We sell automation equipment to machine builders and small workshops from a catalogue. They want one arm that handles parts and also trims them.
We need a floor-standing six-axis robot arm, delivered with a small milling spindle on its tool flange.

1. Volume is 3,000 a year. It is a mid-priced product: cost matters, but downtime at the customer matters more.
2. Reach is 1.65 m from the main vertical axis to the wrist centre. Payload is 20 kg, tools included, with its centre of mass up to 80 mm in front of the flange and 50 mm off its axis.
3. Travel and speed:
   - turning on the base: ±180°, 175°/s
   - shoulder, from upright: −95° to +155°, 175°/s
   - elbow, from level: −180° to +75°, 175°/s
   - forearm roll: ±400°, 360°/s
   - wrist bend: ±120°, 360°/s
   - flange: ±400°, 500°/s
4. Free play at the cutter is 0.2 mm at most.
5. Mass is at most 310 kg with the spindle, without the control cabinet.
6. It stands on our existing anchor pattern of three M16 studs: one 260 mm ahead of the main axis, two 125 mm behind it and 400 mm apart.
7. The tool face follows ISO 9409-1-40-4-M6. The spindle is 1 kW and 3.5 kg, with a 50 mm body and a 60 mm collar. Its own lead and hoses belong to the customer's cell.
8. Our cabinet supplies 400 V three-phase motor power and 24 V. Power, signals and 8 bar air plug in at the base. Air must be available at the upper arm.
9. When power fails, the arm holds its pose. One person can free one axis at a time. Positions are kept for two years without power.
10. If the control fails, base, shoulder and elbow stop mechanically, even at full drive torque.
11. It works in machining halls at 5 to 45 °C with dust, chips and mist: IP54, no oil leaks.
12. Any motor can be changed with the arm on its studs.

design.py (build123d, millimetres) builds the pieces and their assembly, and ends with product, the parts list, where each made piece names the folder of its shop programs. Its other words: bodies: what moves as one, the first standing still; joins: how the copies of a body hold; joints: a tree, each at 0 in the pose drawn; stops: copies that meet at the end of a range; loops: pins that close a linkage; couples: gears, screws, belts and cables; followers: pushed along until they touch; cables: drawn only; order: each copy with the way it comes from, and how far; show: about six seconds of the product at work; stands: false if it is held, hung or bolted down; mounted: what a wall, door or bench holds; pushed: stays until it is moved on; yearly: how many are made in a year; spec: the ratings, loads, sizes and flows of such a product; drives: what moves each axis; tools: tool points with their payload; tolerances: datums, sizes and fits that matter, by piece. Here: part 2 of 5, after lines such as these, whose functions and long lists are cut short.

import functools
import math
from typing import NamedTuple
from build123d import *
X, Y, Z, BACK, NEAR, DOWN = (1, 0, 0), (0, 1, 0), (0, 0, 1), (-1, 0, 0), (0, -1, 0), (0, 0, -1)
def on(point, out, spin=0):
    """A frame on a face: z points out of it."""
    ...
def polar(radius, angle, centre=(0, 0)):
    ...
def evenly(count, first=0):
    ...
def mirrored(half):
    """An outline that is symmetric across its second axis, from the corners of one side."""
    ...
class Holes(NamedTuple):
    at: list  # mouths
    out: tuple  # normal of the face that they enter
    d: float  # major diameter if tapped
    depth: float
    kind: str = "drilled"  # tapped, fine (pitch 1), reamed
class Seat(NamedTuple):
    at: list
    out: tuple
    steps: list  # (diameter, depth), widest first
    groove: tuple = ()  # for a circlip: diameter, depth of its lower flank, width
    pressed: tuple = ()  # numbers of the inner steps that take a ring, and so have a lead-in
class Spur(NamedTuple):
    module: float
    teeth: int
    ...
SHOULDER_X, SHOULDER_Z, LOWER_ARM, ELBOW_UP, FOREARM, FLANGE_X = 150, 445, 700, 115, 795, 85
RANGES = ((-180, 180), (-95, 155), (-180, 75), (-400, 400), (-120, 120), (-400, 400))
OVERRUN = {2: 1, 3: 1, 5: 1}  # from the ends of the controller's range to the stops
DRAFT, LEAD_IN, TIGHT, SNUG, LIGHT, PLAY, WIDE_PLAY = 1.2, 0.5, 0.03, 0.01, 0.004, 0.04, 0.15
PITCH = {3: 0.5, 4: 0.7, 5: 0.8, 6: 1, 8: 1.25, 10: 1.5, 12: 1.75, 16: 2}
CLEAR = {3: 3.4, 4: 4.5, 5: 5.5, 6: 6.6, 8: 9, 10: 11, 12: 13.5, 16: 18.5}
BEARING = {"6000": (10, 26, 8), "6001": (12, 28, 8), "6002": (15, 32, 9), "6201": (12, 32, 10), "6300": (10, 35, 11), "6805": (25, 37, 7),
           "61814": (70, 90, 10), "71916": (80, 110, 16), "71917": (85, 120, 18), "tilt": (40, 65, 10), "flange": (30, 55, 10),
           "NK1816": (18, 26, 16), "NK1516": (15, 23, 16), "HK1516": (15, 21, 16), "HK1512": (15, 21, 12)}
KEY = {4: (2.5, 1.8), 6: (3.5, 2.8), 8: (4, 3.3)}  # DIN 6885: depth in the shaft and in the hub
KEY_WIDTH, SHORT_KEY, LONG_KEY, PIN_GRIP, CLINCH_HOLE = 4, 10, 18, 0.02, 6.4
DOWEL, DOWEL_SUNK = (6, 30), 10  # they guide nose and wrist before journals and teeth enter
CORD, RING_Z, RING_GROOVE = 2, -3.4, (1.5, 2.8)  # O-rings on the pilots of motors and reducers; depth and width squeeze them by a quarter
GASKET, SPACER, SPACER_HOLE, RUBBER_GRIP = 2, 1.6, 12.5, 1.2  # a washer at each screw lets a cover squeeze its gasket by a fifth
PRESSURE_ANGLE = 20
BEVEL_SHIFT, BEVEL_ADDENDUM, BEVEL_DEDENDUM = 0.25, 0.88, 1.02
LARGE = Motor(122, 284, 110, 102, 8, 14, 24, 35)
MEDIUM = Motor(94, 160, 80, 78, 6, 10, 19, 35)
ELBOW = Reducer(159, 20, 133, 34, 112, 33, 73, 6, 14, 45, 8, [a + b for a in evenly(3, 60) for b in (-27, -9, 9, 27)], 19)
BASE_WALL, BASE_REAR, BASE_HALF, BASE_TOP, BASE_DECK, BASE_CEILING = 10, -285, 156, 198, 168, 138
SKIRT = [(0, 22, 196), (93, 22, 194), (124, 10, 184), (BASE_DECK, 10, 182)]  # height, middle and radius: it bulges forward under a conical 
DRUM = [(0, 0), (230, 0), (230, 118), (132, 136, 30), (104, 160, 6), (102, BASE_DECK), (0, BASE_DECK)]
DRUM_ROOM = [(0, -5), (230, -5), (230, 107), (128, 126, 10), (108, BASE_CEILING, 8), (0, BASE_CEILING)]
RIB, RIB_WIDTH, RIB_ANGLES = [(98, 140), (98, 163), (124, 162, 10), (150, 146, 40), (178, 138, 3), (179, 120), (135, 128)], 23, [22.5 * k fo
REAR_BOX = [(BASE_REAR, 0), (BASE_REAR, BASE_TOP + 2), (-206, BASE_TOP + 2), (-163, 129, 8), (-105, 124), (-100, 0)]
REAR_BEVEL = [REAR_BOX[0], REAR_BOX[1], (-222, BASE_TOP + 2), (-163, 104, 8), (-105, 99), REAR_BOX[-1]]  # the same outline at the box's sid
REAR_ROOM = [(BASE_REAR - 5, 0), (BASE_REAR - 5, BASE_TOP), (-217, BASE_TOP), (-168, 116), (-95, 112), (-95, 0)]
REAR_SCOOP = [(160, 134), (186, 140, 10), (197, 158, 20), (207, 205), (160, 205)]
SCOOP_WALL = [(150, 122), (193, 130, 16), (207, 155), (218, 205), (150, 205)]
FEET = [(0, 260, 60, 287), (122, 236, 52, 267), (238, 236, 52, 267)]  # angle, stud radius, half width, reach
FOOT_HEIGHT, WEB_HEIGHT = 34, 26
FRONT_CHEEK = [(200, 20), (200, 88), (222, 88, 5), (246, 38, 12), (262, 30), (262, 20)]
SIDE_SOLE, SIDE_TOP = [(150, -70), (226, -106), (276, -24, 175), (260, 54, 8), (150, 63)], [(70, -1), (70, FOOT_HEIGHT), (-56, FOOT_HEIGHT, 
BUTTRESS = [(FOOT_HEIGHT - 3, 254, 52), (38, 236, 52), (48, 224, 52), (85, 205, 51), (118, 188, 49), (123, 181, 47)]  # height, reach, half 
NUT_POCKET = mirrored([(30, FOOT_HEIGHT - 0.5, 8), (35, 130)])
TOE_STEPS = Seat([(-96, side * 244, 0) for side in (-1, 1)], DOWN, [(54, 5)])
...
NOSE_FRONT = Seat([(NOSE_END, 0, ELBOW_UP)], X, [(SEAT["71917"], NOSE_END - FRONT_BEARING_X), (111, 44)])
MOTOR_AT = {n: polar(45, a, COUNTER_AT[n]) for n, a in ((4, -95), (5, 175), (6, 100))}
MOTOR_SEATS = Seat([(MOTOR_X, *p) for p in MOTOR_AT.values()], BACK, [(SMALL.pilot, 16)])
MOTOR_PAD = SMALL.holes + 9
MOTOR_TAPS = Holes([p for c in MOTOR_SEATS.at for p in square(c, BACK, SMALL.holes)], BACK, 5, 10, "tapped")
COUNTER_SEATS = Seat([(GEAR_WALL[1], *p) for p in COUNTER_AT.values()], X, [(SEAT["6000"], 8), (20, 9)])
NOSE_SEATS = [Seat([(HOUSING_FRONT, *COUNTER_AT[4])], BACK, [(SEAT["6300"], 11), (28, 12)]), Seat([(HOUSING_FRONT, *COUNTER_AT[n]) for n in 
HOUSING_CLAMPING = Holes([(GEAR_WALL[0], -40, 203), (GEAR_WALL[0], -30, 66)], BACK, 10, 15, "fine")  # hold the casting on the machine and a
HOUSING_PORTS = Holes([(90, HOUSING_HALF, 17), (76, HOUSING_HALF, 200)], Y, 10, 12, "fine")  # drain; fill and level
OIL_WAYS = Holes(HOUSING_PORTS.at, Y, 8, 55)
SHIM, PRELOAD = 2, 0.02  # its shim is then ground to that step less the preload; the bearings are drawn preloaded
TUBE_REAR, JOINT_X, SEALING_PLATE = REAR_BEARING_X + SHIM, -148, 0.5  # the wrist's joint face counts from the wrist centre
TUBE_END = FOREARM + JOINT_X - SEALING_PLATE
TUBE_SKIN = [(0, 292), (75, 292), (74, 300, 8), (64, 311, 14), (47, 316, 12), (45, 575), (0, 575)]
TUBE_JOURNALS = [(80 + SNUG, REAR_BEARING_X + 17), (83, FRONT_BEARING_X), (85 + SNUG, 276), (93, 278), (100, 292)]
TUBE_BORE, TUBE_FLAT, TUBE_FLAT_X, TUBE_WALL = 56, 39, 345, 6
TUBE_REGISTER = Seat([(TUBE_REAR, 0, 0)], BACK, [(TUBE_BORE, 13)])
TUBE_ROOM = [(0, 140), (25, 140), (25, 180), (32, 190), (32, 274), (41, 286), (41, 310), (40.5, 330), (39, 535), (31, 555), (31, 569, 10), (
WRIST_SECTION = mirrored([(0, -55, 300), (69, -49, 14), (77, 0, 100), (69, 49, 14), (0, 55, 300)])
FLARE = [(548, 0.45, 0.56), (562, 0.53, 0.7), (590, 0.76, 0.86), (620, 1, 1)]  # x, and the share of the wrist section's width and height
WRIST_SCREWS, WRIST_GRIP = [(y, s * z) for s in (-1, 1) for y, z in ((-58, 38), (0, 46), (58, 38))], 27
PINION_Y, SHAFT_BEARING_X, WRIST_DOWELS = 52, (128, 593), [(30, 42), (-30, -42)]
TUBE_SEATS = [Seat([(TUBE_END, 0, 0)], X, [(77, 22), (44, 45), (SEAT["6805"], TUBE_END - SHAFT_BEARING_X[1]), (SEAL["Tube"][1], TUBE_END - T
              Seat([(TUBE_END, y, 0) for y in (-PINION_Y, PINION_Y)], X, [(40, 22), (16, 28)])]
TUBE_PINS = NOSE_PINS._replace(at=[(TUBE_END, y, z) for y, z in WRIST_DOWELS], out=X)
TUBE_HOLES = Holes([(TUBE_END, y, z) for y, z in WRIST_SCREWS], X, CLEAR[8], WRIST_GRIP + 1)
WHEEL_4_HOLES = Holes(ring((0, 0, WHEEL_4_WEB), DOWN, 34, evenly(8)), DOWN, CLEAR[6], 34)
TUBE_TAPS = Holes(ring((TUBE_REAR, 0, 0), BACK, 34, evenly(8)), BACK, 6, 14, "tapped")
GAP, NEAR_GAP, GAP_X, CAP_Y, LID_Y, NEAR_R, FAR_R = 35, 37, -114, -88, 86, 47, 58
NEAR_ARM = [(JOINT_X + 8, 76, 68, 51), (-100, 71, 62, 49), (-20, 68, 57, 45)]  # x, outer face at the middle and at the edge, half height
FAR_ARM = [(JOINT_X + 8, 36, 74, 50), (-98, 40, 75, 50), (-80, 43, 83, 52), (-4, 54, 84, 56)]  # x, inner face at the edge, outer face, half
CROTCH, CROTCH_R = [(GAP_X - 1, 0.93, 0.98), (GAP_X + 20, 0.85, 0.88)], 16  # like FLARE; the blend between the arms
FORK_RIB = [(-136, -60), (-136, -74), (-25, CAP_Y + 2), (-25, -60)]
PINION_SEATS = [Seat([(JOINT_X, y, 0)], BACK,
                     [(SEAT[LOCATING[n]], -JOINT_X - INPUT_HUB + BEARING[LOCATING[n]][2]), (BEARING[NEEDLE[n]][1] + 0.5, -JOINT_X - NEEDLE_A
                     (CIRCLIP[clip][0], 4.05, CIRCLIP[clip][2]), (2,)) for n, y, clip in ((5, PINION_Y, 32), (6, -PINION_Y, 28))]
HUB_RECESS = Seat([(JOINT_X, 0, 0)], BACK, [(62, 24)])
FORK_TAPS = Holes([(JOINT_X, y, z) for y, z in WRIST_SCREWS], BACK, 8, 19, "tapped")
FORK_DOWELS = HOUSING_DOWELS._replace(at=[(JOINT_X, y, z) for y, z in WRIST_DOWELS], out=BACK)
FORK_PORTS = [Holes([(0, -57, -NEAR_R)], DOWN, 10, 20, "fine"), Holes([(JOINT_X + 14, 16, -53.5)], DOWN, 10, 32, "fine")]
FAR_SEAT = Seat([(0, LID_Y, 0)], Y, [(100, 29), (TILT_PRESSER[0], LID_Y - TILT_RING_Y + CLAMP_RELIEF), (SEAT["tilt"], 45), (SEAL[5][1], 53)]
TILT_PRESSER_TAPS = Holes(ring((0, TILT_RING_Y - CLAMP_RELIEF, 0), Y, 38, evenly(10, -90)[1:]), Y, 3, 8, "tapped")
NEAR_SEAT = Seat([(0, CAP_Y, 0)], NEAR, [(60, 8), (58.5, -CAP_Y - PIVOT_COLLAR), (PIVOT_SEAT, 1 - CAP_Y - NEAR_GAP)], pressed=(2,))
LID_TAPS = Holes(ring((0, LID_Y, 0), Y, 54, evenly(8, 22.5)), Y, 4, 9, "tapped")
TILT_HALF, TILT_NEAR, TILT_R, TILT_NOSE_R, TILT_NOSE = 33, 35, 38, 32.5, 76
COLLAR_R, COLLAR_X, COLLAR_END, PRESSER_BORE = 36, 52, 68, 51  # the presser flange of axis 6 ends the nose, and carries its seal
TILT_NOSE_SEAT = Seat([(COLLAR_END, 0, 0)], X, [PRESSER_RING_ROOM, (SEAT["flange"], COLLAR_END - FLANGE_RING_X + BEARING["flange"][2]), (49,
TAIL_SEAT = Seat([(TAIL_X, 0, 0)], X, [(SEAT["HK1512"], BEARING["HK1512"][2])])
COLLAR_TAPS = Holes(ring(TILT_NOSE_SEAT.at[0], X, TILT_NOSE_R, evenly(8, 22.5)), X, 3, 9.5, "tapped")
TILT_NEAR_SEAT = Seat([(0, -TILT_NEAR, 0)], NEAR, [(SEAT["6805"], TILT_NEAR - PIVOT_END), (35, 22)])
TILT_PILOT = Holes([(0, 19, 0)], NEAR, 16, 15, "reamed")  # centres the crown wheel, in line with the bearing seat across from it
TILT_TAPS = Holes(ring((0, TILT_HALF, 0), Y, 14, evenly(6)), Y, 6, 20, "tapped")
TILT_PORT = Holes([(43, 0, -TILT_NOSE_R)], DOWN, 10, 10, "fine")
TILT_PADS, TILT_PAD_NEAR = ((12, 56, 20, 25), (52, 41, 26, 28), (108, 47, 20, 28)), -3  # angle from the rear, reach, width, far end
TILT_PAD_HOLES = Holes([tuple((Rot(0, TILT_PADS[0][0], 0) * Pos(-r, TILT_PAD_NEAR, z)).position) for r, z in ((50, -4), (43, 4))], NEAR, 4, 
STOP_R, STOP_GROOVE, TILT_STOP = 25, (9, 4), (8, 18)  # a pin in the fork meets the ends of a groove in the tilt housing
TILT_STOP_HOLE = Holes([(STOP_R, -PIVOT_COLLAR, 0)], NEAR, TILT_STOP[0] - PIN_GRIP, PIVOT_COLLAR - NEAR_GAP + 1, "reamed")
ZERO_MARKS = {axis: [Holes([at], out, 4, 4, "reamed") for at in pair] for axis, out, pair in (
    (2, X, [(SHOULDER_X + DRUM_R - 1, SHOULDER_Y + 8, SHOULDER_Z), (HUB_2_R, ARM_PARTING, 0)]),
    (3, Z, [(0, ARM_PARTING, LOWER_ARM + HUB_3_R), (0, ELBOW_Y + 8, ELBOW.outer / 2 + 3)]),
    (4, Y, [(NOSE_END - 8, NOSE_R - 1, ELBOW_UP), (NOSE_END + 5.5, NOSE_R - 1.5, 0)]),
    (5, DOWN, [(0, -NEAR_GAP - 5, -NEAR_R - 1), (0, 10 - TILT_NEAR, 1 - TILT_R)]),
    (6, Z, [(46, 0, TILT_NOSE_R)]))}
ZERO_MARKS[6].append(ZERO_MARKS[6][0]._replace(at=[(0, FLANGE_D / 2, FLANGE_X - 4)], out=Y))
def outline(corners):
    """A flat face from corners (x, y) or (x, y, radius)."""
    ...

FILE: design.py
def oblong(x0, x1, y0, y1, r):
    return [(x0, y0, r), (x1, y0, r), (x1, y1, r), (x0, y1, r)]


def centred(size, r, at=(0, 0)):
    return oblong(at[0] - size[0] / 2, at[0] + size[0] / 2, at[1] - size[1] / 2, at[1] + size[1] / 2, r)


def inset(corners, by):
    """The outline with every side moved inward."""
    points = [Vector(c[0], c[1]) for c in corners]
    hand = math.copysign(1, sum(p.cross(q).Z for p, q in zip(points, points[1:] + points[:1])))
    moved = []
    for k, (corner, p) in enumerate(zip(corners, points)):
        a, b = (p - points[k - 1]).normalized(), (points[(k + 1) % len(points)] - p).normalized()
        q = p + Vector(-a.Y - b.Y, a.X + b.X) * (hand * by / (1 + a.dot(b)))
        moved.append((q.X, q.Y, *[max(r - by * math.copysign(1, hand * a.cross(b).Z), 1) for r in corner[2:]]))
    return moved


def at_x(x):
    return Plane.YZ.offset(x)


def at_y(y):
    return Plane.XZ.offset(-y)


def at_z(z):
    return Plane.XY.offset(z)


def prism(corners, level, start, end):
    return Solid.extrude(level(start) * outline(corners), level(end).origin - level(start).origin)


def lofted(level, sections, ruled=True):
    return Solid.make_loft([level(at) * outline(corners).outer_wire() for at, corners in sections], ruled)


def pad(corners, level, start, end, edge=0, draft=DRAFT):
    """A drafted block, its far edge rounded."""
    block = lofted(level, [(start, corners), (end, inset(corners, abs(end - start) * math.tan(math.radians(draft))))])
    return block.fillet(edge, block.edges().filter_by(lambda e: abs(level(end).to_local_coords(e.center()).Z) < 1e-4)) if edge else block


def lug_body(lug, edge):
    return pad(inset(lug.outline, (lug.top - lug.root) * math.tan(math.radians(lug.draft))), at_y, lug.root, lug.top, edge, lug.draft)


def turned(profile):
    """A body of revolution about z from corners (radius, z)."""
    return Solid.revolve(Plane.XZ * outline(profile), 360, Axis.Z)


def rod(d, start, end):
    return Solid.make_cylinder(d / 2, end - start, at_z(start))


def boss(d, height, root=3, edge=1.5, sunk=3):
    """A cast boss on z = 0, with draft and a fillet at its foot."""
    foot = d / 2 + height * math.tan(math.radians(2 * DRAFT))
    top = (d / 2, height, edge) if edge else (d / 2, height)
    return turned([(0, -sunk), (foot + root, -sunk), (foot + root, -0.3), (foot, -0.3, root), top, (0, height)])


def steps(start, lengths):
    """Corners (radius, z) along steps of (diameter, end)."""
    ends = [start, *[end for _, end in lengths]]
    return [(d / 2, z) for (d, _), a, b in zip(lengths, ends, ends[1:]) for z in (a, b)]


def chamfered(profile, size=LEAD_IN):
    """An anticlockwise profile with a lead-in on every square outside corner."""
    result = []
    for k, p in enumerate(profile):
        a, b = Vector(*profile[k - 1]) - Vector(*p), Vector(*profile[(k + 1) % len(profile)]) - Vector(*p)
        cut = min(size, 0.4 * a.length, 0.4 * b.length)
        if p[0] and cut > 0.15 and abs(a.dot(b)) < 1e-6 and a.cross(b).Z < 0:
            result += [tuple(Vector(*p) + v.normalized() * cut)[:2] for v in (a, b)]
        else:
            result.append(p)
    return result


def stepped(start, outside, bore=None):
    """The profile of a turned piece from its steps outside and inside."""
    return chamfered(steps(start, outside) + steps(start, bore or [(0, outside[-1][1])])[::-1])


def pitch_of(holes):
    return {"tapped": PITCH.get(holes.d), "fine": 1}.get(holes.kind, 0)


def pilot_of(holes):
    """Diameter, depth and point length of the drill that comes first."""
    if holes.kind == "reamed":
        d, depth = round(holes.d, 1) - (0.25 if holes.d > 13 else 0.2), holes.depth + 1
    else:
        d, depth = round(holes.d - pitch_of(holes) + 0.001, 1), holes.depth + 3 * pitch_of(holes)
    return d, depth, 0 if d > 20 else 0.3 * d


def machine(*features):
    """Cuts seats and holes into the part that is being built."""
    tools = []
    for f in features:
        if isinstance(f, Seat):
            wall = [(r, -z) for r, z in steps(0, f.steps)]
            for k in reversed(f.pressed):
                (r, z), size = wall[2 * k], inner_lead_in(f, k)
                wall[2 * k:2 * k + 1] = [(r + size, z), (r, z - size)]
            r = wall[0][0]
            mouth = [(r + LEAD_IN, 1), (r + LEAD_IN, 0), (r, -LEAD_IN)] if has_lead_in(f) else [(r, 1)]
            tool = turned([(0, 1), *mouth, *wall[1:], (0, wall[-1][1])])
            if f.groove:
                tool += rod(f.groove[0], -f.groove[1], f.groove[2] - f.groove[1])
        else:
            d, depth, point = pilot_of(f)
            wall = [(f.d / 2, 0.5), (f.d / 2, -f.depth)] + ([(d / 2, -f.depth), (d / 2, -depth)] if depth > f.depth else [])
            tool = turned([(0, 0.5), *wall, (0, -depth - point)])
        tools += [on(p, f.out) * tool for p in f.at]
    add(tools, mode=Mode.SUBTRACT)


def has_lead_in(seat):
    return seat.steps[0][0] > 20 and (seat.steps[0][1] > 2 or 1 in seat.pressed)


def inner_lead_in(seat, k):
    return min(LEAD_IN, 0.4 * (seat.steps[k - 1][0] - seat.steps[k][0]))


def half_tooth(gear, radius):
    """Half the angle that an involute tooth takes at a radius, in degrees."""
    angle, pitch = math.radians(PRESSURE_ANGLE), gear.module * gear.teeth / 2
    there = math.acos(min(pitch * math.cos(angle) / radius, 1))
    thick = gear.module * (math.pi / 2 + 2 * gear.shift * math.tan(angle)) - gear.backlash
    return math.degrees(thick / (2 * pitch) + math.tan(angle) - angle - math.tan(there) + there)


def tooth_gap(gear, root, tip):
    """The gap between two teeth, centred on +x and open beyond the tips."""
    base = gear.module * gear.teeth / 2 * math.cos(math.radians(PRESSURE_ANGLE))
    low = base if base > root + 0.05 else root
    radii = [low + (tip + 0.15 - low) * share for share in (0, 0.1, 0.3, 0.62, 1)]
    flank = [polar(r, 180 / gear.teeth - half_tooth(gear, r)) for r in (root, *radii)]
    edges = []
    for side in (1, -1):
        points = [(x, side * y) for x, y in flank]
        edges += [Edge.make_line(*points[:2])] if low > root else []
        edges += [Edge.make_three_point_arc(*points[1:4]), Edge.make_three_point_arc(*points[3:]), Edge.make_line(points[-1], (tip + gear.module, 0))]
    return Face(Wire([*edges, Edge.make_line(flank[0], (flank[0][0], -flank[0][1]))]))


def hob(gear):
    """Cuts spur teeth, the first one on +x."""
    gap = tooth_gap(gear, gear.tip / 2 - 2.25 * gear.module, gear.tip / 2)
    cutter = Solid.extrude(Pos(0, 0, gear.start) * gap, (0, 0, gear.end - gear.start))
    add([Rot(0, 0, a) * cutter for a in evenly(gear.teeth, 180 / gear.teeth)], mode=Mode.SUBTRACT)


def cone_of(gear):
    """Pitch angle, cone distance, addendum and dedendum."""
    shift = math.copysign(BEVEL_SHIFT, gear.mate - gear.teeth)
    return math.atan2(gear.teeth, gear.mate), gear.module * math.hypot(gear.teeth, gear.mate) / 2, gear.module * (BEVEL_ADDENDUM + shift), gear.module * (BEVEL_DEDENDUM - shift)


def cone_point(gear, height, toe=False):
    """(radius, z) at a height over the pitch cone, at the teeth's heel or toe."""
    angle, distance, _, _ = cone_of(gear)
    share = 1 - gear.face / distance * toe
    return share * (distance * math.sin(angle) + height * math.cos(angle)), share * (distance * math.cos(angle) - height * math.sin(angle))


def bevel_gap(gear):
    """The tooth gap on the back cone, centred on +x."""
    angle, _, addendum, dedendum = cone_of(gear)
    unrolled = Spur(gear.module, gear.teeth / math.cos(angle), 0, 0, math.copysign(BEVEL_SHIFT, gear.mate - gear.teeth), gear.backlash)
    pitch = gear.module * unrolled.teeth / 2
    back = Plane((0, 0, cone_point(gear, -pitch)[1]), x_dir=(math.cos(angle), 0, -math.sin(angle)), z_dir=(math.sin(angle), 0, math.cos(angle)))
    return back * tooth_gap(unrolled, pitch - dedendum, pitch + addendum)


def cut_bevel(gear):
    """Cuts straight bevel teeth, the first one on +x."""
    distance, gap = cone_of(gear)[1], bevel_gap(gear).outer_wire()
    shares = (1 - (gear.face + gear.module) / distance, 1 + 0.5 / distance)
    cutter = Solid.make_loft([gap.scale(s, about=(0, 0, 0)) for s in shares], True)
    add([Rot(0, 0, a) * cutter for a in evenly(gear.teeth, 180 / gear.teeth)], mode=Mode.SUBTRACT)


def bevel_rim(gear):
    """Corners of the blank: foot and tip of the toe, tip and foot of the heel."""
    _, _, addendum, dedendum = cone_of(gear)
    toe = cone_point(gear, addendum, True)
    return [(toe[0], cone_point(gear, -dedendum - 1.2 * gear.module, True)[1]), toe, cone_point(gear, addendum), cone_point(gear, -dedendum - 0.3)]


def key_place(d, z):
    return on((d / 2 - KEY[KEY_WIDTH][0], 0, z), X, 90)


def shaft_keyway(d, z, length=LONG_KEY):
    add(key_place(d, z) * make_key(length), mode=Mode.SUBTRACT)


def hub_keyway(d, start, end, width=KEY_WIDTH):
    add(Solid.make_box(d / 2 + KEY[width][1], width, end - start, Plane((0, -width / 2, start))), mode=Mode.SUBTRACT)


def pin_hole(across, z):
    return Holes([(across / 2, 0, z)], X, 3, across)


def ring_groove(pilot, z=RING_Z):
    depth, width = RING_GROOVE
    ends = z - width / 2, z + width / 2
    add(rod(pilot, *ends) - rod(pilot - 2 * depth, *ends), mode=Mode.SUBTRACT)


def meshing(first, first_teeth, second, second_teeth, contact):
    """The second gear's place, turned until its teeth enter the gaps of the first."""
    local = [(place.inverse() * Pos(contact)).position for place in (first, second)]
    angles = [math.degrees(math.atan2(p.Y, p.X)) for p in local]
    return second * Rot(0, 0, angles[1] - (180 - angles[0] * first_teeth) / second_teeth % (360 / second_teeth))


def spur_mesh(first, first_gear, second, second_gear):
    share = first_gear.teeth / (first_gear.teeth + second_gear.teeth)
    return meshing(first, first_gear.teeth, second, second_gear.teeth, first.position + (second.position - first.position) * share)


def bevel_mesh(first, gear, second):
    along = [(place * Pos(0, 0, gear.module * teeth / 2)).position for place, teeth in ((first, gear.mate), (second, gear.teeth))]
    return meshing(first, gear.teeth, second, gear.mate, along[0] + along[1] - first.position)


# ======== Castings: each has a skin, a cored room, and its machined features

def scale_outline(width):
    with BuildSketch(mode=Mode.PRIVATE) as plan:
        SlotArc(Edge.make_three_point_arc(*[polar(SCALE_R, a) for a in (SCALE_ENDS[0], sum(SCALE_ENDS) / 2, SCALE_ENDS[1])]), width)
    return plan.face()


def mound(wall=0):
    def plan(radius, half, corner):
        side = -math.sqrt(radius ** 2 - half ** 2)
        return [(-100, -34, 4), (-100, 34, 4), (side, half, corner), (-1.025 * radius, 0, 0.6 * radius), (side, -half, corner)]
    return lofted(at_z, [(z - wall, inset(plan(*sizes), wall)) for z, *sizes in MOUND], ruled=False)


@functools.cache
def side_foot():
    with BuildPart(mode=Mode.PRIVATE) as foot:
        add(pad(SIDE_SOLE, at_z, 0, FOOT_HEIGHT + 1, draft=3) & prism(SIDE_TOP, at_x, 140, 290))
        fillet([e for e in foot.edges() if e.bounding_box().min.Z > 1 and e.center().X > 205], 3)
        add(lofted(at_z, [(z, [(150, -half - (reach - 150) / 12), (reach, -half, 6), (reach, half, 6), (150, half + (reach - 150) / 12)]) for z, reach, half in BUTTRESS]) - prism(NUT_POCKET, at_x, 140, 290))
    return Rot(0, 0, FEET[2][0]) * foot.part


def skirt(wall=0):
    return Solid.make_loft([Wire.make_circle(r - wall, Plane((x, 0, z - wall / 2))) for z, x, r in SKIRT], True)


@functools.cache
def base_skin():
    with BuildPart() as skin:
        add(turned(DRUM) & skirt())
        section = mirrored([(BASE_HALF + 1, 0), (BASE_HALF - 2, BASE_TOP, 14)])
        niches = [Rot(0, 0, foot[0]) * prism(mirrored([(NICHE, -1), (NICHE + 4, 200)]), at_x, 170, 300) for foot in FEET[1:]]
        levels = [(BASE_HALF - BASE_WALL, REAR_BOX), (BASE_HALF + 2, REAR_BEVEL)]
        add((lofted(at_y, [*[(-y, side) for y, side in levels[::-1]], *levels]) & prism(section, at_x, BASE_REAR, 0)) - [turned(REAR_SCOOP), *niches])
        rib = prism(RIB, at_y, -RIB_WIDTH, RIB_WIDTH) & prism(mirrored([(RIB_WIDTH / 2 + 3, 110), (RIB_WIDTH / 2 - 3, 170)]), at_x, 90, 190)
        add([(Rot(0, 0, a) * rib) & skirt(0.3) for a in RIB_ANGLES])
        add(Rot(0, 0, SUMP_ANGLE) * pad(SUMP_WEB, at_z, *SUMP_WEB_Z, edge=2))
        _, _, half, reach = FEET[0]
        add(pad([(165, -half - 6), (reach - 7, -half, 8), (reach + 3, 0, 150), (reach - 7, half, 8), (165, half + 6)], at_z, 0, FOOT_HEIGHT, edge=3, draft=3))
        cheek = prism(FRONT_CHEEK, at_y, -12, 12) & prism(mirrored([(11, 10), (7, 135)]), at_x, 160, reach)
        add([Pos(0, side * 41) * cheek for side in (-1, 1)])
        add([side_foot(), side_foot().mirror(Plane.XZ)])
        add(mound())
        add(lofted(at_z, [(z, oblong(rear, front, -half, half, corner)) for z, rear, front, half, corner in BASE_STOP]))
        add(Pos(BASE_PIP) * boss(18, 7.5, root=2, sunk=30))
    return skin.part


@functools.cache
def base_room():
    with BuildPart() as room:
        half = BASE_HALF - BASE_WALL
        add(prism(REAR_ROOM, at_y, -BASE_HALF, BASE_HALF) & prism(oblong(-half, half, 18, BASE_TOP - BASE_WALL, 8), at_x, BASE_REAR - 5, 0))
        add(prism(oblong(BASE_REAR + 12, -120, -half + 2, half - 2, 8), at_z, -5, 30))
        add([prism(centred((24, 20), 8, (y + math.copysign(3, y), z)), at_x, BASE_REAR - 6, BASE_REAR + 24) for y, z in BOX_SCREWS], mode=Mode.SUBTRACT)
        add([Rot(0, 0, foot[0]) * prism(centred((120, 2 * (NICHE + BASE_WALL + 4)), 8, (220, 0)), at_z, -6, BASE_TOP) for foot in FEET[1:]], mode=Mode.SUBTRACT)
        add(turned(SCOOP_WALL), mode=Mode.SUBTRACT)
        add(turned(DRUM_ROOM) & skirt(BASE_WALL))
        add(mound(BASE_WALL + 3) & prism(centred((400, 56), 8), at_z, 100, SCALE_Z))
        add(rod(-2.5 * BASE_REAR, *BASE_FLOOR) - rod(FLOOR_OPENING, *BASE_FLOOR), mode=Mode.SUBTRACT)
        add([prism(centred(HARNESS_POST, 2, (HARNESS_X + HARNESS_POST[0] / 2, y)), at_z, BASE_FLOOR[1], HARNESS_POST[2]) for y in HARNESS_POSTS], mode=Mode.SUBTRACT)
        add(pry_notch(PRY_NOTCH[0]))
    return room.part


def pry_notch(x):
    return on((x, 0, PRY_NOTCH[1]), Y) * rod(PRY_NOTCH[2], -BASE_HALF - 3, BASE_HALF + 3)


def make_base():
    with BuildPart() as base:
        add(base_skin())
        add([base_room(), pry_notch(TOE_NOTCH_X)], mode=Mode.SUBTRACT)
        machine(CARRIER_SEAT, CARRIER_FACES, CARRIER_HOLES, STUD_FACES, STUDS, BOX_TAPS, EARTH_TAP, SCALE_TAPS,
                TOE_STEPS, BOTTOM_SEAT, BOTTOM_TAPS, HARNESS_TAPS, BUTTON_WELLS, BUTTON_HOLES, PEG_HOLES, *BASE_DIMPLES, *SUMP_WAYS, SUMP_PORT)
    return base.part


def swept_lug(y, rear, down):
    """A section of the front lug, whose flank stays flat."""
    (x0, z0, r), _, (x1, z1, _), _ = FRONT_LUG.outline
    flank = x1 + (y - FRONT_LUG.top) * math.tan(math.radians(FRONT_LUG.draft))
    return [(x0 - rear, z0 - down, r + rear / 3), (x0 - rear, z1 + rear / 2, r + rear / 3), (flank, z1 + rear / 2, r), (flank, z0 - down, r + down)]


@functools.cache
def frame_skin():
    with BuildPart() as skin:
        add(turned(TURNTABLE))
        half, x = LARGE.side / 2 + 2, MOTOR_1[0]
        add(pad(oblong(x - half, x + half + 6, -half, half, 14), at_z, MOTOR_1[2], 276, edge=6))
        fillet(skin.edges(Select.NEW), 6)
        add(Pos(x, 0) * turned([(0, 250), (56, 250, 8), (61, 280), (0, 280)]))
        add(on(DRAIN_AT, Z) * turned([(0, 0), (11, 0, 2), (15, 36), (0, 36)]))
        levels = [(UPRIGHT_NEAR, 24), (UPRIGHT_NEAR + 2, 18), (-34, 3), (-27, 0.6), (0, 0), (UPRIGHT_FAR, 1.1)]
        add(lofted(at_y, [(y, [(c[0], min(c[1], u[1]), *c[2:]) if len(u) < 3 else c for c, u in zip(inset(UPRIGHT, by), UPRIGHT)]) for y, by in levels]))
        fillet(skin.edges(Select.NEW), 6)
        add(on((SHOULDER_X, 0, SHOULDER_Z), NEAR) * turned([(0, -4), (DRUM_R + 2, -4, 4), (DRUM_R - 1, -SHOULDER_Y), (0, -SHOULDER_Y)]))
        add(lug_body(REAR_LUG, 3))
        fillet(skin.edges(Select.NEW), 4)
        face, foot = -UPRIGHT_NEAR - 0.3, DRUM_R + DRUM_BLEND + 2
        blend = turned([(DRUM_R - 1, face - 1), (foot, face - 1), (foot, face), (DRUM_R + 0.4, face, DRUM_BLEND), (DRUM_R - 1, face + 2 * DRUM_BLEND)])
        add((on((SHOULDER_X, 0, SHOULDER_Z), NEAR) * blend) & lofted(at_y, [(UPRIGHT_NEAR + y, inset(UPRIGHT, by)) for y, by in ((2, 23), (-DRUM_BLEND, 38))]))
        add(lofted(at_y, [(UPRIGHT_NEAR + 4, oblong(22, 40, 306, 356, 5)), (REAR_LUG.top + 5, oblong(24, 32, 339, 355, 3))]))
        add(lofted(at_y, [(y, inset(HAUNCH, by)) for y, by in ((HAUNCH_Y[0], 4), (HAUNCH_Y[0] + 4, 0.3), (0, 0), (HAUNCH_Y[1], 1.1))]))
        add(lofted(at_z, [(FRAME_Z, oblong(110, PIN_X + 24, -39, 39, 23)), (285, oblong(100, PIN_X + 28, -41, 41, 26)), (335, oblong(100, PIN_X + 34, -44, 44, 26))]))
        add(on(PIN_HOLE.at[0], X) * rod(24, -6, -1))
        add(lofted(at_y, [(y, swept_lug(y, rear, down)) for y, rear, down in FRONT_SWEEP], ruled=False))
        add([Rot(0, 0, a) * prism([(138, -26), (170, -7, 5), (170, 7, 5), (138, 26)], at_z, TIE_Z - 6, TIE_Z) for a in TIE_LUGS])
        add([on(p, NEAR) * turned([(0, -34), (17, -34), (14, 0, 2), (0, 0)]) for p in FRAME_BRACKET_TAPS.at])
        split(bisect_by=at_z(FRAME_Z))
    return skin.part

@functools.cache
def frame_room():
    with BuildPart() as room:
        hollow = [(x, max(z, FRAME_TOP + 2), *r) for x, z, *r in inset(UPRIGHT, FRAME_WALL)]
        add(prism(hollow, at_y, UPRIGHT_NEAR + 24, UPRIGHT_FAR + 5))
        add(prism([(-34, FRAME_TOP + 2), (-32, 415, 20), (50, 510), (70, FRAME_TOP + 2)], at_y, UPRIGHT_NEAR + FRAME_WALL, 0))
        add(prism(inset(HAUNCH, FRAME_WALL + 1), at_y, HAUNCH_Y[0] + FRAME_WALL, UPRIGHT_FAR + 5))
        axis_2 = on((SHOULDER_X, 0, SHOULDER_Z), Y)
        add(axis_2 * rod(2 * POT_R, UPRIGHT_NEAR, MOTOR_2_Y), mode=Mode.SUBTRACT)
        add(axis_2 * turned([(0, SHOULDER_Y - 5), (90, SHOULDER_Y - 5), (90, -81), (84, -81), (82, -50, 6), (57, -48), (57, -36), (52, -36), (52, 0), (0, 0)]))
        add(turned(GEAR_ROOM))
        add(Pos(MOTOR_1[0], 0) * turned([(0, 258), (54, 258, 3), (55.5, 295), (52, 295), (52, MOTOR_1[2] + 5), (0, MOTOR_1[2] + 5)]))
    return room.part


def pin_slot(stock=0):
    length, width, depth = PIN_SLOT
    with BuildPart(mode=Mode.PRIVATE) as slot:
        with BuildSketch(Plane((PIN_X, 0, FRAME_Z - 2 * stock))):
            SlotOverall(length - 2 * stock, width - 2 * stock, rotation=90)
        extrude(amount=depth + stock)
    return slot.part


def make_frame():
    with BuildPart() as frame:
        add(frame_skin())
        add([frame_room(), pin_slot()], mode=Mode.SUBTRACT)
        machine(SWING_SEAT, SWING_TAPS, PIN_HOLE, PIN_TAP, DRAIN_TAP, MOTOR_1_SEAT, MOTOR_1_TAPS, TIE_HOLES, SHOULDER_SEAT, SHOULDER_TAPS,
                MOTOR_2_SEAT, MOTOR_2_TAPS, FRAME_CLAMPING, FILL_FACE, *FRAME_PORTS, FRAME_BRACKET_TAPS, ZERO_MARKS[2][0])
    return frame.part


def arm_plan(by):
    """The lower arm's outline round both hubs, moved inward."""
    lean = math.degrees(math.asin((HUB_2_R - HUB_3_R) / LOWER_ARM))
    low = [polar(HUB_2_R - by, a) for a in (180 - lean, -90, lean)]
    high = [polar(HUB_3_R - by, a, (0, LOWER_ARM)) for a in (lean, 90, 180 - lean)]
    return Wire([Edge.make_three_point_arc(*low), Edge.make_line(low[2], high[0]), Edge.make_three_point_arc(*high), Edge.make_line(high[2], low[0])])


def travel(n):
    """An axis from stop to stop."""
    return [end + side * OVERRUN.get(n, 0) for side, end in zip((-1, 1), RANGES[n - 1])]


def stop_seat(n, link, lug, tip, foot):
    """Where a damper stands on the lower arm to meet a lug's flank, from its tip corner to its foot corner, with the lug's link at its stop."""
    start, end = [Vector(lug.outline[k][0], lug.top + 1, lug.outline[k][1]) for k in (tip, foot)]
    along, (width, _, thick) = (end - start).normalized(), STOP_DAMPER[n]
    facing = along.cross(Vector(Y)) * (tip - foot)
    middle = start + along * width / 2 - facing * math.tan(math.radians(lug.draft))
    return link * Plane(middle, x_dir=Vector(Y).cross(facing), z_dir=facing).location * Rot(-lug.draft, 0, 0) * Pos(0, 0, -thick)


STOP_SEATS = {2: [stop_seat(2, Rot(0, -end, 0) * Pos(-SHOULDER_X, 0, -SHOULDER_Z), *flank) for end, flank in zip(travel(2), ((REAR_LUG, 0, 1), (FRONT_LUG, 3, 2)))],
              3: [stop_seat(3, Pos(0, 0, LOWER_ARM) * Rot(0, end, 0), HOOK, *flank) for end, flank in zip(travel(3), ((0, 1), (9, 10)))]}
STOP_PLACES = STOP_SEATS[2] + STOP_SEATS[3]
STOP_TAPS = Holes([(side * STOP_PITCH / 2, -STOP_EAR[0] / 2, 0) for side in (-1, 1)], Z, 5, 11, "tapped")
STOP_HOLES = Holes([(x, y, STOP_EAR[1]) for x, y, _ in STOP_TAPS.at], Z, 6.8, STOP_EAR[1])
STOP_SINKS = Seat(STOP_HOLES.at, Z, [(11, STOP_EAR[1] - 2.2)])


def stop_block(n):
    """The wedge between the two dampers of an axis."""
    (width, height, _), seats = STOP_DAMPER[n], STOP_SEATS[n]
    corners = [(seat, side, 0) for seat in seats for side in (-1, 1)]
    if n == 3:  # a heel gives the outer screws their depth
        corners += [(seat, side, -STOP_HEEL) for seat, side, _ in corners[::-3]]
    rims = [Axis.Y.located(seat * Pos(side * (width / 2 + STOP_MARGIN), height, z) * Rot(0, 0, side * 4)) for seat, side, z in corners]
    top = (seats[0] * Pos(0, height)).position.Y
    return lofted(at_y, [(y, [(p.X, p.Z, 2.5) for rim in rims for p in [rim.intersect(at_y(y))]]) for y in (ARM_PARTING, top)])


@functools.cache
def lower_arm_skin():
    with BuildPart() as skin:
        shoulder = ARM_FACE + 11
        add(Solid.make_loft([at_y(y) * arm_plan(by) for y, by in ((HUB_3_Y, 0.2), (ARM_PARTING, 0), (shoulder, 1), (ARM_FACE, 17))], True))
        fillet([e for e in skin.edges() if e.bounding_box().max.Y < shoulder + 0.1 and e.bounding_box().size.Y < 0.1], 7)
        add(pad(inset(HUB_2_SCOOP, -2), at_y, ARM_FACE - 1, HUB_2_FACE, edge=3, draft=5), mode=Mode.SUBTRACT)
        add(pad(inset(HUB_3_SCOOP, -1), at_y, ARM_FACE - 1, HUB_3_FACE, edge=4, draft=10), mode=Mode.SUBTRACT)
        add(on((0, 0, 0), Y) * turned([(0, HUB_3_Y - 2), (HUB_2_R - 0.6, HUB_3_Y - 2), (HUB_2_R - 1, HUB_2_Y), (0, HUB_2_Y)]))
        add(lofted(at_y, [(HUB_3_Y - 1, BELLY[0]), (ARM_BELLY - 3, BELLY[1]), (ARM_BELLY, inset(BELLY[1], 7))]))
        add([on((x, ARM_FACE, z), NEAR) * boss(24, ARM_BOSS, root=2, sunk=6) for x, _, z in ARM_MOUNTS.at + ARM_BRACKET_TAPS.at])
        x, y, z = DAMPER_AT
        add(lofted(at_y, [(ARM_PARTING - 2, oblong(55, x, z - 43, z + 43, 4)), (y + 17, oblong(55, x, z - 41, z + 41, 4))]))
        add([stop_block(n) for n in STOP_SEATS])
    return skin.part


@functools.cache
def lower_arm_room():
    with BuildPart() as room:
        roof, floor = ARM_FACE + ARM_WALL, ARM_BELLY - ARM_WALL
        side = [(roof, 48), (roof, 672), (HUB_3_FACE, 672), (HUB_3_FACE, 632, 10), (-178, 612, 10), (-178, 112, 10), (HUB_2_FACE, 96, 10), (HUB_2_FACE, 48)]
        plan = mirrored([(85, 48, 14), (57, 644, 14), (28, 670, 8)])
        add(prism(side, at_x, -HUB_2_R, HUB_2_R) & prism(plan, at_y, ARM_FACE, ARM_BELLY))
        add(lofted(at_y, [(-180, inset(BELLY[0], ARM_WALL + 3)), (floor, inset(BELLY[1], ARM_WALL))]))
        add([prism(window, at_y, ARM_FACE - 5, roof + 4) for window in ARM_WINDOWS])
    return room.part


def make_lower_arm():
    with BuildPart() as arm:
        add(lower_arm_skin())
        add(lower_arm_room(), mode=Mode.SUBTRACT)
        machine(HUB_2, HUB_3, HUB_2_SINKS, HUB_3_SINKS, HUB_2_HOLES, HUB_3_HOLES, ELBOW_PORT, ARM_MOUNTS, ARM_BRACKET_TAPS, ARM_CLAMPING, DAMPER_TAPS, ZERO_MARKS[2][1], ZERO_MARKS[3][0])
        with Locations(STOP_PLACES):
            machine(STOP_TAPS)
    return arm.part


@functools.cache
def arm_housing_skin():
    with BuildPart() as skin:
        add(lofted(at_x, [(x, inset(HOUSING_SECTION, by)) for x, by in ((HOUSING_REAR, 4), (-103, 0), (116, 0), (HOUSING_FRONT, 2))]))
        levels = [(HOUSING_HALF + 1, 10), (HOUSING_HALF - 3, 4), (HOUSING_HALF - 10, 2)]
        add(lofted(at_y, [(y, inset(HOUSING_SIDE, by)) for y, by in [*[(-y, by) for y, by in levels], (0, 0), *levels[::-1]]]), mode=Mode.INTERSECT)
        add(on((0, -HOUSING_HALF, 0), NEAR) * boss(ELBOW.outer + 5, -ELBOW_Y - HOUSING_HALF, root=7, edge=0, sunk=14))
        add(on((0, HOUSING_HALF, 0), Y) * boss(HATCH, HATCH_Y - HOUSING_HALF, edge=0, sunk=8))
        add([on((x, s * HOUSING_HALF, z), (0, s, 0)) * boss(23, 4, root=2) for x, z in MOUNTS for s in (-1, 1)])
        add(on(HOUSING_PORTS.at[1], Y) * Pos(0, 0, -3) * boss(21, 3, root=1, edge=0, sunk=8))
        add([lug_body(HOOK, 1.5), HOUSING_PIP * boss(10, 6, root=2)])
        add(lofted(at_y, [(-HOUSING_HALF - rise, inset(HOOK.outline, -foot)) for rise, foot in ((-4, 5.2), (-0.5, 5), (1, 2.2), (4, 0.2))]))
        add(pad(LUG, at_y, -HOUSING_HALF + 20, -HOUSING_HALF - 2, edge=3))
        add([pad(block, at_y, -HOUSING_HALF + 12, -HOUSING_HALF - 7, edge=1.5, draft=4) for block in (oblong(-112, -82, 18, 48, 4), oblong(-98, -80, -28, 4, 4))])
        add(prism(oblong(STAY_Y - 2, STAY_Y + STAY_FOOT + 1, -57, -18, 4), at_x, CHIN_X - 8, CHIN_X))
    return skin.part


@functools.cache
def arm_housing_room():
    with BuildPart() as room:
        add(prism(MOTOR_ROOM, at_y, -HOUSING_HALF, HOUSING_HALF))
        add(prism(inset(HOUSING_SECTION, HOUSING_WALL + 1), at_x, HOUSING_REAR - 5, HOUSING_FRONT), mode=Mode.INTERSECT)
        add(prism(OIL_ROOM, at_x, GEAR_WALL[1], HOUSING_FRONT + 5))
        add(on((0, 0, 0), Y) * turned([(0, -HOUSING_HALF), (76, -HOUSING_HALF), (70, MOTOR_3_Y - 3, 6), (0, MOTOR_3_Y - 3)]), mode=Mode.SUBTRACT)
        add(prism(centred((MEDIUM.side, MEDIUM.side), 9), at_y, MOTOR_3_Y - 8, MOTOR_3_Y), mode=Mode.SUBTRACT)
        add([prism(centred((MOTOR_PAD, MOTOR_PAD), 5, p), at_x, MOTOR_X, GEAR_WALL[1] - 1) for p in MOTOR_AT.values()], mode=Mode.SUBTRACT)
        add([on(p, X) * rod(18, -holes.depth - 12, 6) for holes in (NOSE_TAPS, HOUSING_DOWELS) for p in holes.at], mode=Mode.SUBTRACT)
        add([on(p, BACK) * rod(18, -26, 6) for p in COVER_TAPS.at], mode=Mode.SUBTRACT)
        add([on((HOUSING_REAR, side * 101, 55), BACK) * rod(24, -12, 6) for side in (-1, 1)], mode=Mode.SUBTRACT)
        add(on(ELBOW_DRAIN.at[0], DOWN) * rod(22, -24, -2), mode=Mode.SUBTRACT)
        add([on(p, holes.out) * rod(20, -16.5, 0) for holes in HOUSING_MOUNTS for p in holes.at], mode=Mode.SUBTRACT)
        add(on((0, 0, 0), Y) * turned([(0, ELBOW_Y - 5), (63.5, ELBOW_Y - 5), (63.5, -105), (60, -105), (58, -86, 5), (42, -84), (42, -70), (37, -70), (37, -50), (0, -50)]))
        add(prism(centred((HATCH_OPENING, HATCH_OPENING), 14), at_y, 90, HATCH_Y + 5))
        add(prism(centred(GROMMET, 12, GROMMET_AT), at_x, CHIN_X - 15, CHIN_X + 5))
    return room.part


def make_arm_housing():
    with BuildPart() as housing:
        add(arm_housing_skin())
        add(arm_housing_room(), mode=Mode.SUBTRACT)
        machine(ELBOW_SEAT, ELBOW_TAPS, *HOUSING_MOUNTS, LUG_TAP, MOTOR_3_SEAT, MOTOR_3_TAPS, HATCH_TAPS, NOSE_RELIEFS, NOSE_TAPS, HOUSING_DOWELS,
                COVER_TAPS, STAY_TAPS, MOTOR_SEATS, MOTOR_TAPS, COUNTER_SEATS, AIR_OUTLET, HOUSING_CLAMPING, HOUSING_PORTS, OIL_WAYS, ELBOW_DRAIN, ZERO_MARKS[3][1])
    return housing.part


@functools.cache
def nose_skin():
    with BuildPart() as skin:
        add(pad(NOSE_FLANGE, at_x, HOUSING_FRONT, NOSE_PLATE, edge=5, draft=3))
        add(on((0, 0, ELBOW_UP), X) * turned([(0, 150), (NOSE_R + 8, 150), (NOSE_R + 8, NOSE_PLATE - 0.3), (NOSE_R + 2, NOSE_PLATE - 0.3, 5), (NOSE_R - 1, NOSE_END), (0, NOSE_END)]))
        for x, y, z in NOSE_FACES.at:
            outward = math.degrees(math.atan2(z - ELBOW_UP, y))
            add(on((x, y, z), X, outward) * pad(oblong(-10, 40, -14, 14, 9), at_z, 0, 18, draft=-4), mode=Mode.SUBTRACT)
        add([pad([(side * y, z, r) for y, z, r in NOSE_CORNER], at_x, NOSE_FACES.at[0][0], NOSE_PLATE + 2, draft=-8) for side in (-1, 1)], mode=Mode.SUBTRACT)
    return skin.part


@functools.cache
def nose_room():
    return on((0, 0, ELBOW_UP), X) * turned([(0, 133), (52, 133), (52, 179), (66, 186, 6), (66, 243, 6), (52, 251), (52, 261), (57, 261), (57, NOSE_END + 5), (0, NOSE_END + 5)])


def make_nose():
    with BuildPart() as nose:
        add(nose_skin())
        add(nose_room(), mode=Mode.SUBTRACT)
        machine(NOSE_REAR, NOSE_FRONT, *NOSE_SEATS, NOSE_FACES, NOSE_HOLES, NOSE_PINS, ZERO_MARKS[4][0])
    return nose.part


@functools.cache
def tube_skin():
    with BuildPart() as skin:
        add(on((0, 0, 0), X) * turned(TUBE_SKIN))
        for side in (-1, 1):
            flat = [[(side * y, z) for y, z in ((w - 1, -40), (w, 0), (w - 1, 40), (60, 40), (60, -40))] for w in (49, TUBE_FLAT + 1, TUBE_FLAT)]
            add(lofted(at_x, zip((TUBE_FLAT_X - 14, TUBE_FLAT_X + 10, 580), flat)), mode=Mode.SUBTRACT)
        add(lofted(at_x, [(x, [(y * wide, z * high, r * wide if r > 20 else r) for y, z, r in WRIST_SECTION]) for x, wide, high in FLARE], ruled=False))
        add(prism(WRIST_SECTION, at_x, FLARE[-1][0], TUBE_END))
        for y, z in WRIST_SCREWS:
            scoop = lofted(at_z, [(0, oblong(-9, 30, -10, 10, 8.5)), (-51, oblong(-7.5, 36, -17, 17, 10)), (-64, oblong(2, 40, -20, 20, 10))])
            add(on((TUBE_END - WRIST_GRIP, y, z), X, math.degrees(math.atan2(z, y / 2))) * scoop, mode=Mode.SUBTRACT)
    return skin.part


@functools.cache
def tube_room():
    inside = TUBE_FLAT - TUBE_WALL
    flat = [(TUBE_FLAT_X - 30, 43), (TUBE_FLAT_X + 5, inside), (FLARE[1][0], inside), (FLARE[1][0], 43)]
    return on((0, 0, 0), X) * turned(TUBE_ROOM) - [prism([(x, side * y) for x, y in flat], at_z, -45, 45) for side in (-1, 1)]


def tube_journals():
    return stepped(TUBE_REAR, [*TUBE_JOURNALS[:-1], (TUBE_JOURNALS[-1][0], TUBE_JOURNALS[-1][1] + 3)])


def make_forearm_tube():
    with BuildPart() as tube:
        add(tube_skin())
        add(on((0, 0, 0), X) * turned(tube_journals()))
        add(tube_room(), mode=Mode.SUBTRACT)
        machine(TUBE_REGISTER, *TUBE_SEATS, TUBE_HOLES, TUBE_PINS, TUBE_TAPS, ZERO_MARKS[4][1])
    return tube.part


@functools.cache
def fork_skin():
    with BuildPart() as skin:
        necks = [(x, [(y * wide, z * high, r) for y, z, r in WRIST_SECTION]) for x, wide, high in CROTCH]
        add(lofted(at_x, [(JOINT_X, WRIST_SECTION), (JOINT_X + 10, inset(WRIST_SECTION, 0.3)), *necks]))
        add(prism(oblong(GAP_X, 0, -NEAR_GAP - 1, GAP + 5, CROTCH_R), at_z, -FAR_R, FAR_R), mode=Mode.SUBTRACT)
        add(lofted(at_x, [(x, [(-NEAR_GAP, -h, 5), (-edge, 1 - h, 8), (-mid, 0, 80), (-edge, h - 1, 8), (-NEAR_GAP, h, 5)]) for x, mid, edge, h in NEAR_ARM], ruled=False))
        add(lofted(at_x, [(x, [(GAP + 0.5, -16, 20), (inner, -h, 5), (outer - 6, 1 - h, 9), (outer, 0, 80), (outer - 6, h - 1, 9), (inner, h, 5), (GAP + 0.5, 16, 20)]) for x, inner, outer, h in FAR_ARM]))
        add(on((0, 0, 0), NEAR) * turned([(0, NEAR_GAP), (NEAR_R + 1, NEAR_GAP, 2), (NEAR_R, 65, 4), (38, 70, 2), (37, 78, 2), (34, 79), (33.5, -CAP_Y), (0, -CAP_Y)]))
        add(on((0, 0, 0), Y) * turned([(0, GAP), (49, GAP, 3), (52, 55, 3), (FAR_R + 1, 56, 3), (FAR_R, LID_Y), (0, LID_Y)]))
        add(lofted(at_z, [(-6, inset(FORK_RIB, 2)), (0, FORK_RIB), (6, inset(FORK_RIB, 2))]))
    return skin.part


@functools.cache
def fork_room():
    return on((0, 0, 0), Y) * turned([(0, CAP_Y - 5), (26, CAP_Y - 5), (26, -53), (16, -53), (16, 0), (26.5, 0), (26.5, 60), (47, 60), (47, LID_Y + 5), (0, LID_Y + 5)])


def make_fork():
    with BuildPart() as fork:
        add(fork_skin())
        machine(FAR_SEAT, NEAR_SEAT, *PINION_SEATS, HUB_RECESS, FORK_TAPS, FORK_DOWELS, LID_TAPS, TILT_PRESSER_TAPS, TILT_STOP_HOLE, *FORK_PORTS, ZERO_MARKS[5][0])
    return fork.part


@functools.cache
def tilt_housing_skin():
    with BuildPart() as skin:
        add(on((0, 0, 0), Y) * turned([(0, -TILT_NEAR), (TILT_R - 1.5, -TILT_NEAR), (TILT_R, 0), (TILT_R - 1.5, TILT_HALF), (0, TILT_HALF)]))
        add(on((0, 0, 0), X) * turned([(0, 0), (TILT_NOSE_R, 0), (TILT_NOSE_R, COLLAR_X - 2, 2), (COLLAR_R, COLLAR_X, 2), (COLLAR_R, COLLAR_END), (0, COLLAR_END)]))
        fillet(skin.edges(Select.NEW), 2)
        for turn, reach, width, far in TILT_PADS:
            lug = oblong(-reach, -20, -width / 2, width / 2, 3)
            add(Rot(0, turn, 0) * lofted(at_y, [(TILT_PAD_NEAR, inset(lug, 0.2)), (0, lug), (far, inset(lug, 1))]))
    return skin.part


def make_tilt_housing():
    with BuildPart() as housing:
        add(tilt_housing_skin())
        with BuildSketch(at_y(-TILT_NEAR)):
            SlotArc(Edge.make_three_point_arc(*[polar(STOP_R, a) for a in (RANGES[4][0], 0, RANGES[4][1])]), STOP_GROOVE[0])
        extrude(amount=-STOP_GROOVE[1], mode=Mode.SUBTRACT)
        machine(TILT_NOSE_SEAT, TAIL_SEAT, COLLAR_TAPS, TILT_NEAR_SEAT, TILT_PILOT, TILT_TAPS, TILT_PORT, TILT_PAD_HOLES, ZERO_MARKS[5][1], ZERO_MARKS[6][0])
    return housing.part


# ======== Covers

def screw_pockets(screws, floor, top, grown=0):
    """Drafted pockets that open sideways from each screw."""
    return [Pos(x, y) * Rot(0, 0, 0 if x > 0 else 180) * pad(inset(oblong(-8, 40, -11, 11, 7), -grown), at_z, floor, top, draft=-1.5) for x, y in screws]

@functools.cache
def connector_box_body(wall=0):
    """The outside, or with a wall the room inside."""
    with BuildPart() as body:
        mouth, back = oblong(-BOX_HALF, BOX_HALF, BOX_LOW, BOX_HIGH, 14), oblong(4 - BOX_HALF, BOX_HALF - 4, BOX_LOW + 16, BOX_HIGH - 4, 14)
        add(lofted(at_z, [(0, inset(mouth, wall)), (BOX_DEPTH - wall, inset(back, wall))]))
        fillet(body.faces().sort_by(Axis.Z)[-1].edges(), 7 - wall)
        add(screw_pockets([(x + math.copysign(2, x), y) for x, y in BOX_SCREWS], -1 if wall else 6, BOX_DEPTH + 1, wall), mode=Mode.SUBTRACT)
        if wall:
            add([on((x, y, BOX_DEPTH - wall), DOWN) * boss(10, 5, root=1, edge=1) for x, y in PLATE_SCREWS], mode=Mode.SUBTRACT)
    return body.part


def box_window():
    return pad(centred(BOX_WINDOW, 8, (0, PLATE_Y)), at_z, BOX_DEPTH - SHELL - 1, BOX_DEPTH, draft=3)


BOX_HOLES = Holes([(x, y, 0) for x, y in BOX_SCREWS], DOWN, CLEAR[6], 7)
COVER_HOLES = Holes([(x, y, 0) for x, y in COVER_SCREWS], DOWN, CLEAR[6], 7)


def make_connector_box():
    with BuildPart() as box:
        add(connector_box_body())
        add([connector_box_body(SHELL), box_window()], mode=Mode.SUBTRACT)
        machine(BOX_HOLES, PLATE_TAPS)
    return box.part


@functools.cache
def rear_cover_body(wall=0):
    """The outside, or with a wall the room inside."""
    with BuildPart() as body:
        depth = COVER[-1][0]
        add(lofted(at_z, [(z * (1 - wall / depth), inset(oblong(-half, half, low, high, r), wall)) for z, half, low, high, r in COVER], ruled=False))
        add(screw_pockets(COVER_SCREWS, -1 if wall else 6, depth + 1, wall), mode=Mode.SUBTRACT)
    return body.part


def make_rear_cover():
    with BuildPart() as cover:
        add(rear_cover_body())
        add(rear_cover_body(SHELL), mode=Mode.SUBTRACT)
        machine(COVER_HOLES)
    return cover.part


def make_button_guard():
    with BuildPart() as guard:
        add(pad(centred(GUARD, 12), at_z, 0, GUARD[2], edge=4, draft=8))
        add([on((0, y, 0), DOWN) * Solid.make_cone(PEG_HOLES.d / 2 + 0.4, PEG_HOLES.d / 2 + 0.2, PEG_HOLES.depth - 0.5) for y in GUARD_PEGS])
    return guard.part


def make_damper():
    with BuildPart() as damper:
        add(pad(centred(DAMPER, 6), at_z, 0, DAMPER[2], edge=2, draft=12))
        with Locations([(side * DAMPER_PITCH / 2, 0, DAMPER[2]) for side in (-1, 1)]):
            CounterBoreHole(3.4, 5.5, DAMPER[2] - 2.5)
    return damper.part


def make_stop_damper(n):
    (width, height, thick), (ear, ear_thick) = STOP_DAMPER[n], STOP_EAR
    with BuildPart() as damper:
        add(prism([(-ear, 0), (height, 0), (height - 0.6, thick, 2), (0, thick, 2), (-0.6, ear_thick, 1), (0.3 - ear, ear_thick, 2)], at_x, -width, width))
        add(prism(mirrored([(width / 2 + STOP_FLARE, 0), (width / 2, thick + 1)]), at_y, -ear, height), mode=Mode.INTERSECT)
        machine(STOP_SINKS, STOP_HOLES)
    return damper.part


# ======== Flat and bent pieces

def plate(corners, thick, holes=(), windows=()):
    """holes: (diameter, centres)."""
    with BuildPart() as flat:
        with BuildSketch():
            add(outline(corners))
            for window in windows:
                add(outline(window), mode=Mode.SUBTRACT)
            for d, centres in holes:
                with Locations(centres):
                    Circle(d / 2, mode=Mode.SUBTRACT)
        extrude(amount=thick)
    return flat.part


def about(centre, points):
    return [(centre[0] + x, centre[1] + y) for x, y in points]


def rim_gasket(rim, screws):
    with BuildPart() as flat:
        with BuildSketch():
            add(outline(rim))
            add(outline(inset(rim, 7)), mode=Mode.SUBTRACT)
            with Locations(screws):
                Circle(10.5)
                Circle(SPACER_HOLE / 2, mode=Mode.SUBTRACT)
            add(outline(rim), mode=Mode.INTERSECT)
        extrude(amount=GASKET)
    return flat.part


def make_box_gasket():
    return rim_gasket(oblong(-BOX_HALF, BOX_HALF, BOX_LOW, BOX_HIGH, 14), BOX_SCREWS)


def make_cover_gasket():
    _, half, low, high, r = COVER[0]
    return rim_gasket(oblong(-half, half, low, high, r), COVER_SCREWS)


def make_bottom_gasket():
    with BuildPart() as flat:
        with BuildSketch():
            Circle(BOTTOM_COVER / 2)
            Circle(FLOOR_OPENING / 2, mode=Mode.SUBTRACT)
            with Locations([p[:2] for p in BOTTOM_TAPS.at]):
                Circle(SPACER_HOLE / 2, mode=Mode.SUBTRACT)
        extrude(amount=GASKET)
    return flat.part


def make_bottom_cover():
    with BuildPart() as cover:
        with BuildSketch():
            Circle(BOTTOM_COVER / 2)
            with Locations([p[:2] for p in BOTTOM_TAPS.at]):
                Circle(CLEAR[5] / 2, mode=Mode.SUBTRACT)
        extrude(amount=SHEET)
    return cover.part


def make_harness_plate():
    return plate(oblong(*HARNESS_PLATE, 5), HARNESS_SHEET, [(CLEAR[6], HARNESS_SCREWS), (GLAND + 0.4, [(0, GLAND_Z)]), (3, about(BRAKE_BOARD_AT, BRAKE_POSTS))])


def make_plate_gasket():
    return plate(centred(PLATE, 8, (0, PLATE_Y)), GASKET, [(SPACER_HOLE, PLATE_SCREWS)], [centred(BOX_WINDOW, 8, (0, PLATE_Y))])


def make_hatch_gasket():
    with BuildPart() as flat:
        with BuildSketch():
            Circle(HATCH / 2)
            RectangleRounded(HATCH_OPENING, HATCH_OPENING, 14, mode=Mode.SUBTRACT)
            with Locations([(x, z) for x, _, z in HATCH_TAPS.at]):
                Circle(SPACER_HOLE / 2, mode=Mode.SUBTRACT)
        extrude(amount=GASKET)
    return flat.part


def make_preload_shim():
    with BuildPart() as shim:
        with BuildSketch():
            Circle(BEARING["71916"][0] / 2 - 0.5)
            Circle(TUBE_BORE / 2 + 0.25, mode=Mode.SUBTRACT)
            with Locations([p[:2] for p in WHEEL_4_HOLES.at]):
                Circle(CLEAR[6] / 2, mode=Mode.SUBTRACT)
        extrude(amount=SHIM)
    return shim.part


BATTERY_SCREWS = about(BATTERY_AT, [(-BATTERY_EARS / 2, 0), (BATTERY_EARS / 2, 0)])
PLATE_THREADS = [(4, about(POWER_AT, POWER_SCREWS)), (3, about(BOARD_AT, BOARD_POSTS) + BATTERY_SCREWS)]


def make_connector_plate():
    holes = [(CLEAR[5], PLATE_SCREWS), (SIGNAL_THREAD + 0.4, [SIGNAL_AT]), (AIR_THREAD + 0.4, [AIR_AT]), *PLATE_THREADS]
    return plate(centred(PLATE, 8, (0, PLATE_Y)), PLATE[2], holes, [centred(POWER_CUT, 2, POWER_AT)])


def make_cable_bracket():
    return plate(BRACKET, SHEET, [(CLEAR[8], BRACKET_BOLTS), (CLINCH_HOLE, CLAMP_SCREWS)])


def make_frame_bracket():
    return plate(FRAME_PLATE, SHEET, [(CLEAR[8], BRACKET_BOLTS[1:]), (CLINCH_HOLE, CLAMP_SCREWS)])


def make_calibration_plate():
    with BuildPart() as flat:
        extrude(scale_outline(SCALE_WIDTH), SHEET, Z)
        with Locations([p[:2] for p in SCALE_TAPS.at]):
            Hole(CLEAR[4] / 2)
    return flat.part


def make_cable_clamp():
    t, half = CLAMP_SHEET, CLAMP_INSIDE / 2
    hat = mirrored([(half, CLAMP_HEIGHT, t), (half, 0, 2 * t), (CLAMP_SPAN / 2, 0), (CLAMP_SPAN / 2, t), (half + t, t, t), (half + t, CLAMP_HEIGHT + t, 2 * t)])
    with BuildPart() as clamp:
        add(prism(hat, at_y, -CLAMP_WIDTH / 2, CLAMP_WIDTH / 2))
        with Locations(CLAMP_SCREWS):
            Hole(CLAMP_HOLE / 2)
        with Locations(CLAMP_EYES):
            Hole(CLAMP_EYE / 2)
    return clamp.part


STAY_HOLES = Holes([tuple((STAY_CLAMP * Pos(*p)).position) for p in CLAMP_SCREWS], BACK, CLINCH_HOLE, SHEET + 1)


def make_cable_stay():
    (start, top), (_, bottom), t = STAY[0], STAY[-1], SHEET
    foot = [(CHIN_X, STAY_Y, 2 * t), (start + 1, STAY_Y), (start + 1, STAY_Y + t), (CHIN_X + t, STAY_Y + t, t), (CHIN_X + t, STAY_Y + STAY_FOOT), (CHIN_X, STAY_Y + STAY_FOOT)]
    with BuildPart() as stay:
        add(prism(STAY, at_y, STAY_Y, STAY_Y + t))
        add(prism(foot, at_z, bottom, top))
        with BuildSketch(Plane((STAY_X - t, STAY_Y - t, STAY_LEAF[0]))):
            Rectangle(2 * t, 2 * t, align=Align.MIN)
            Circle(2 * t, mode=Mode.INTERSECT)
            Circle(t, mode=Mode.SUBTRACT)
        extrude(amount=STAY_LEAF[1] - STAY_LEAF[0])
        add(prism([*[(STAY_Y - t, z) for z in STAY_LEAF], *[(STAY_NEAR, z, t) for z in STAY_LEAF[::-1]]], at_x, STAY_X, STAY_X + t))
        machine(Holes(STAY_TAPS.at, BACK, CLEAR[6], t + 1), STAY_HOLES, STAY_EYE)
    return stay.part


def make_motor_hatch():
    with BuildPart() as hatch:
        with BuildSketch():
            Circle(HATCH / 2)
            with PolarLocations(HATCH_TAPS.at[0][2], len(HATCH_TAPS.at)):
                Circle(CLEAR[5] / 2, mode=Mode.SUBTRACT)
        extrude(amount=SHEET)
    return hatch.part


def make_sealing_plate():
    return plate(WRIST_SECTION, SEALING_PLATE, [(CLEAR[8], WRIST_SCREWS), (DOWEL[0] + 0.3, WRIST_DOWELS), *[(s.steps[0][0], [p[1:] for p in s.at]) for s in TUBE_SEATS]])


# Grommets and liner are larger than their seats, and so close on the lines. A knife cut to each hole lets the lines in
def grommet_body():
    return pad(inset(centred(GROMMET, 12), -RUBBER_GRIP), at_z, 0, GROMMET[2])


def make_grommet():
    with BuildPart() as grommet:
        add(grommet_body())
        add([Pos(x, 0) * rod(d, 0, GROMMET[2]) for x, (d, _, _) in zip(GROMMET_HOLES, BUNDLE)], mode=Mode.SUBTRACT)
    return grommet.part
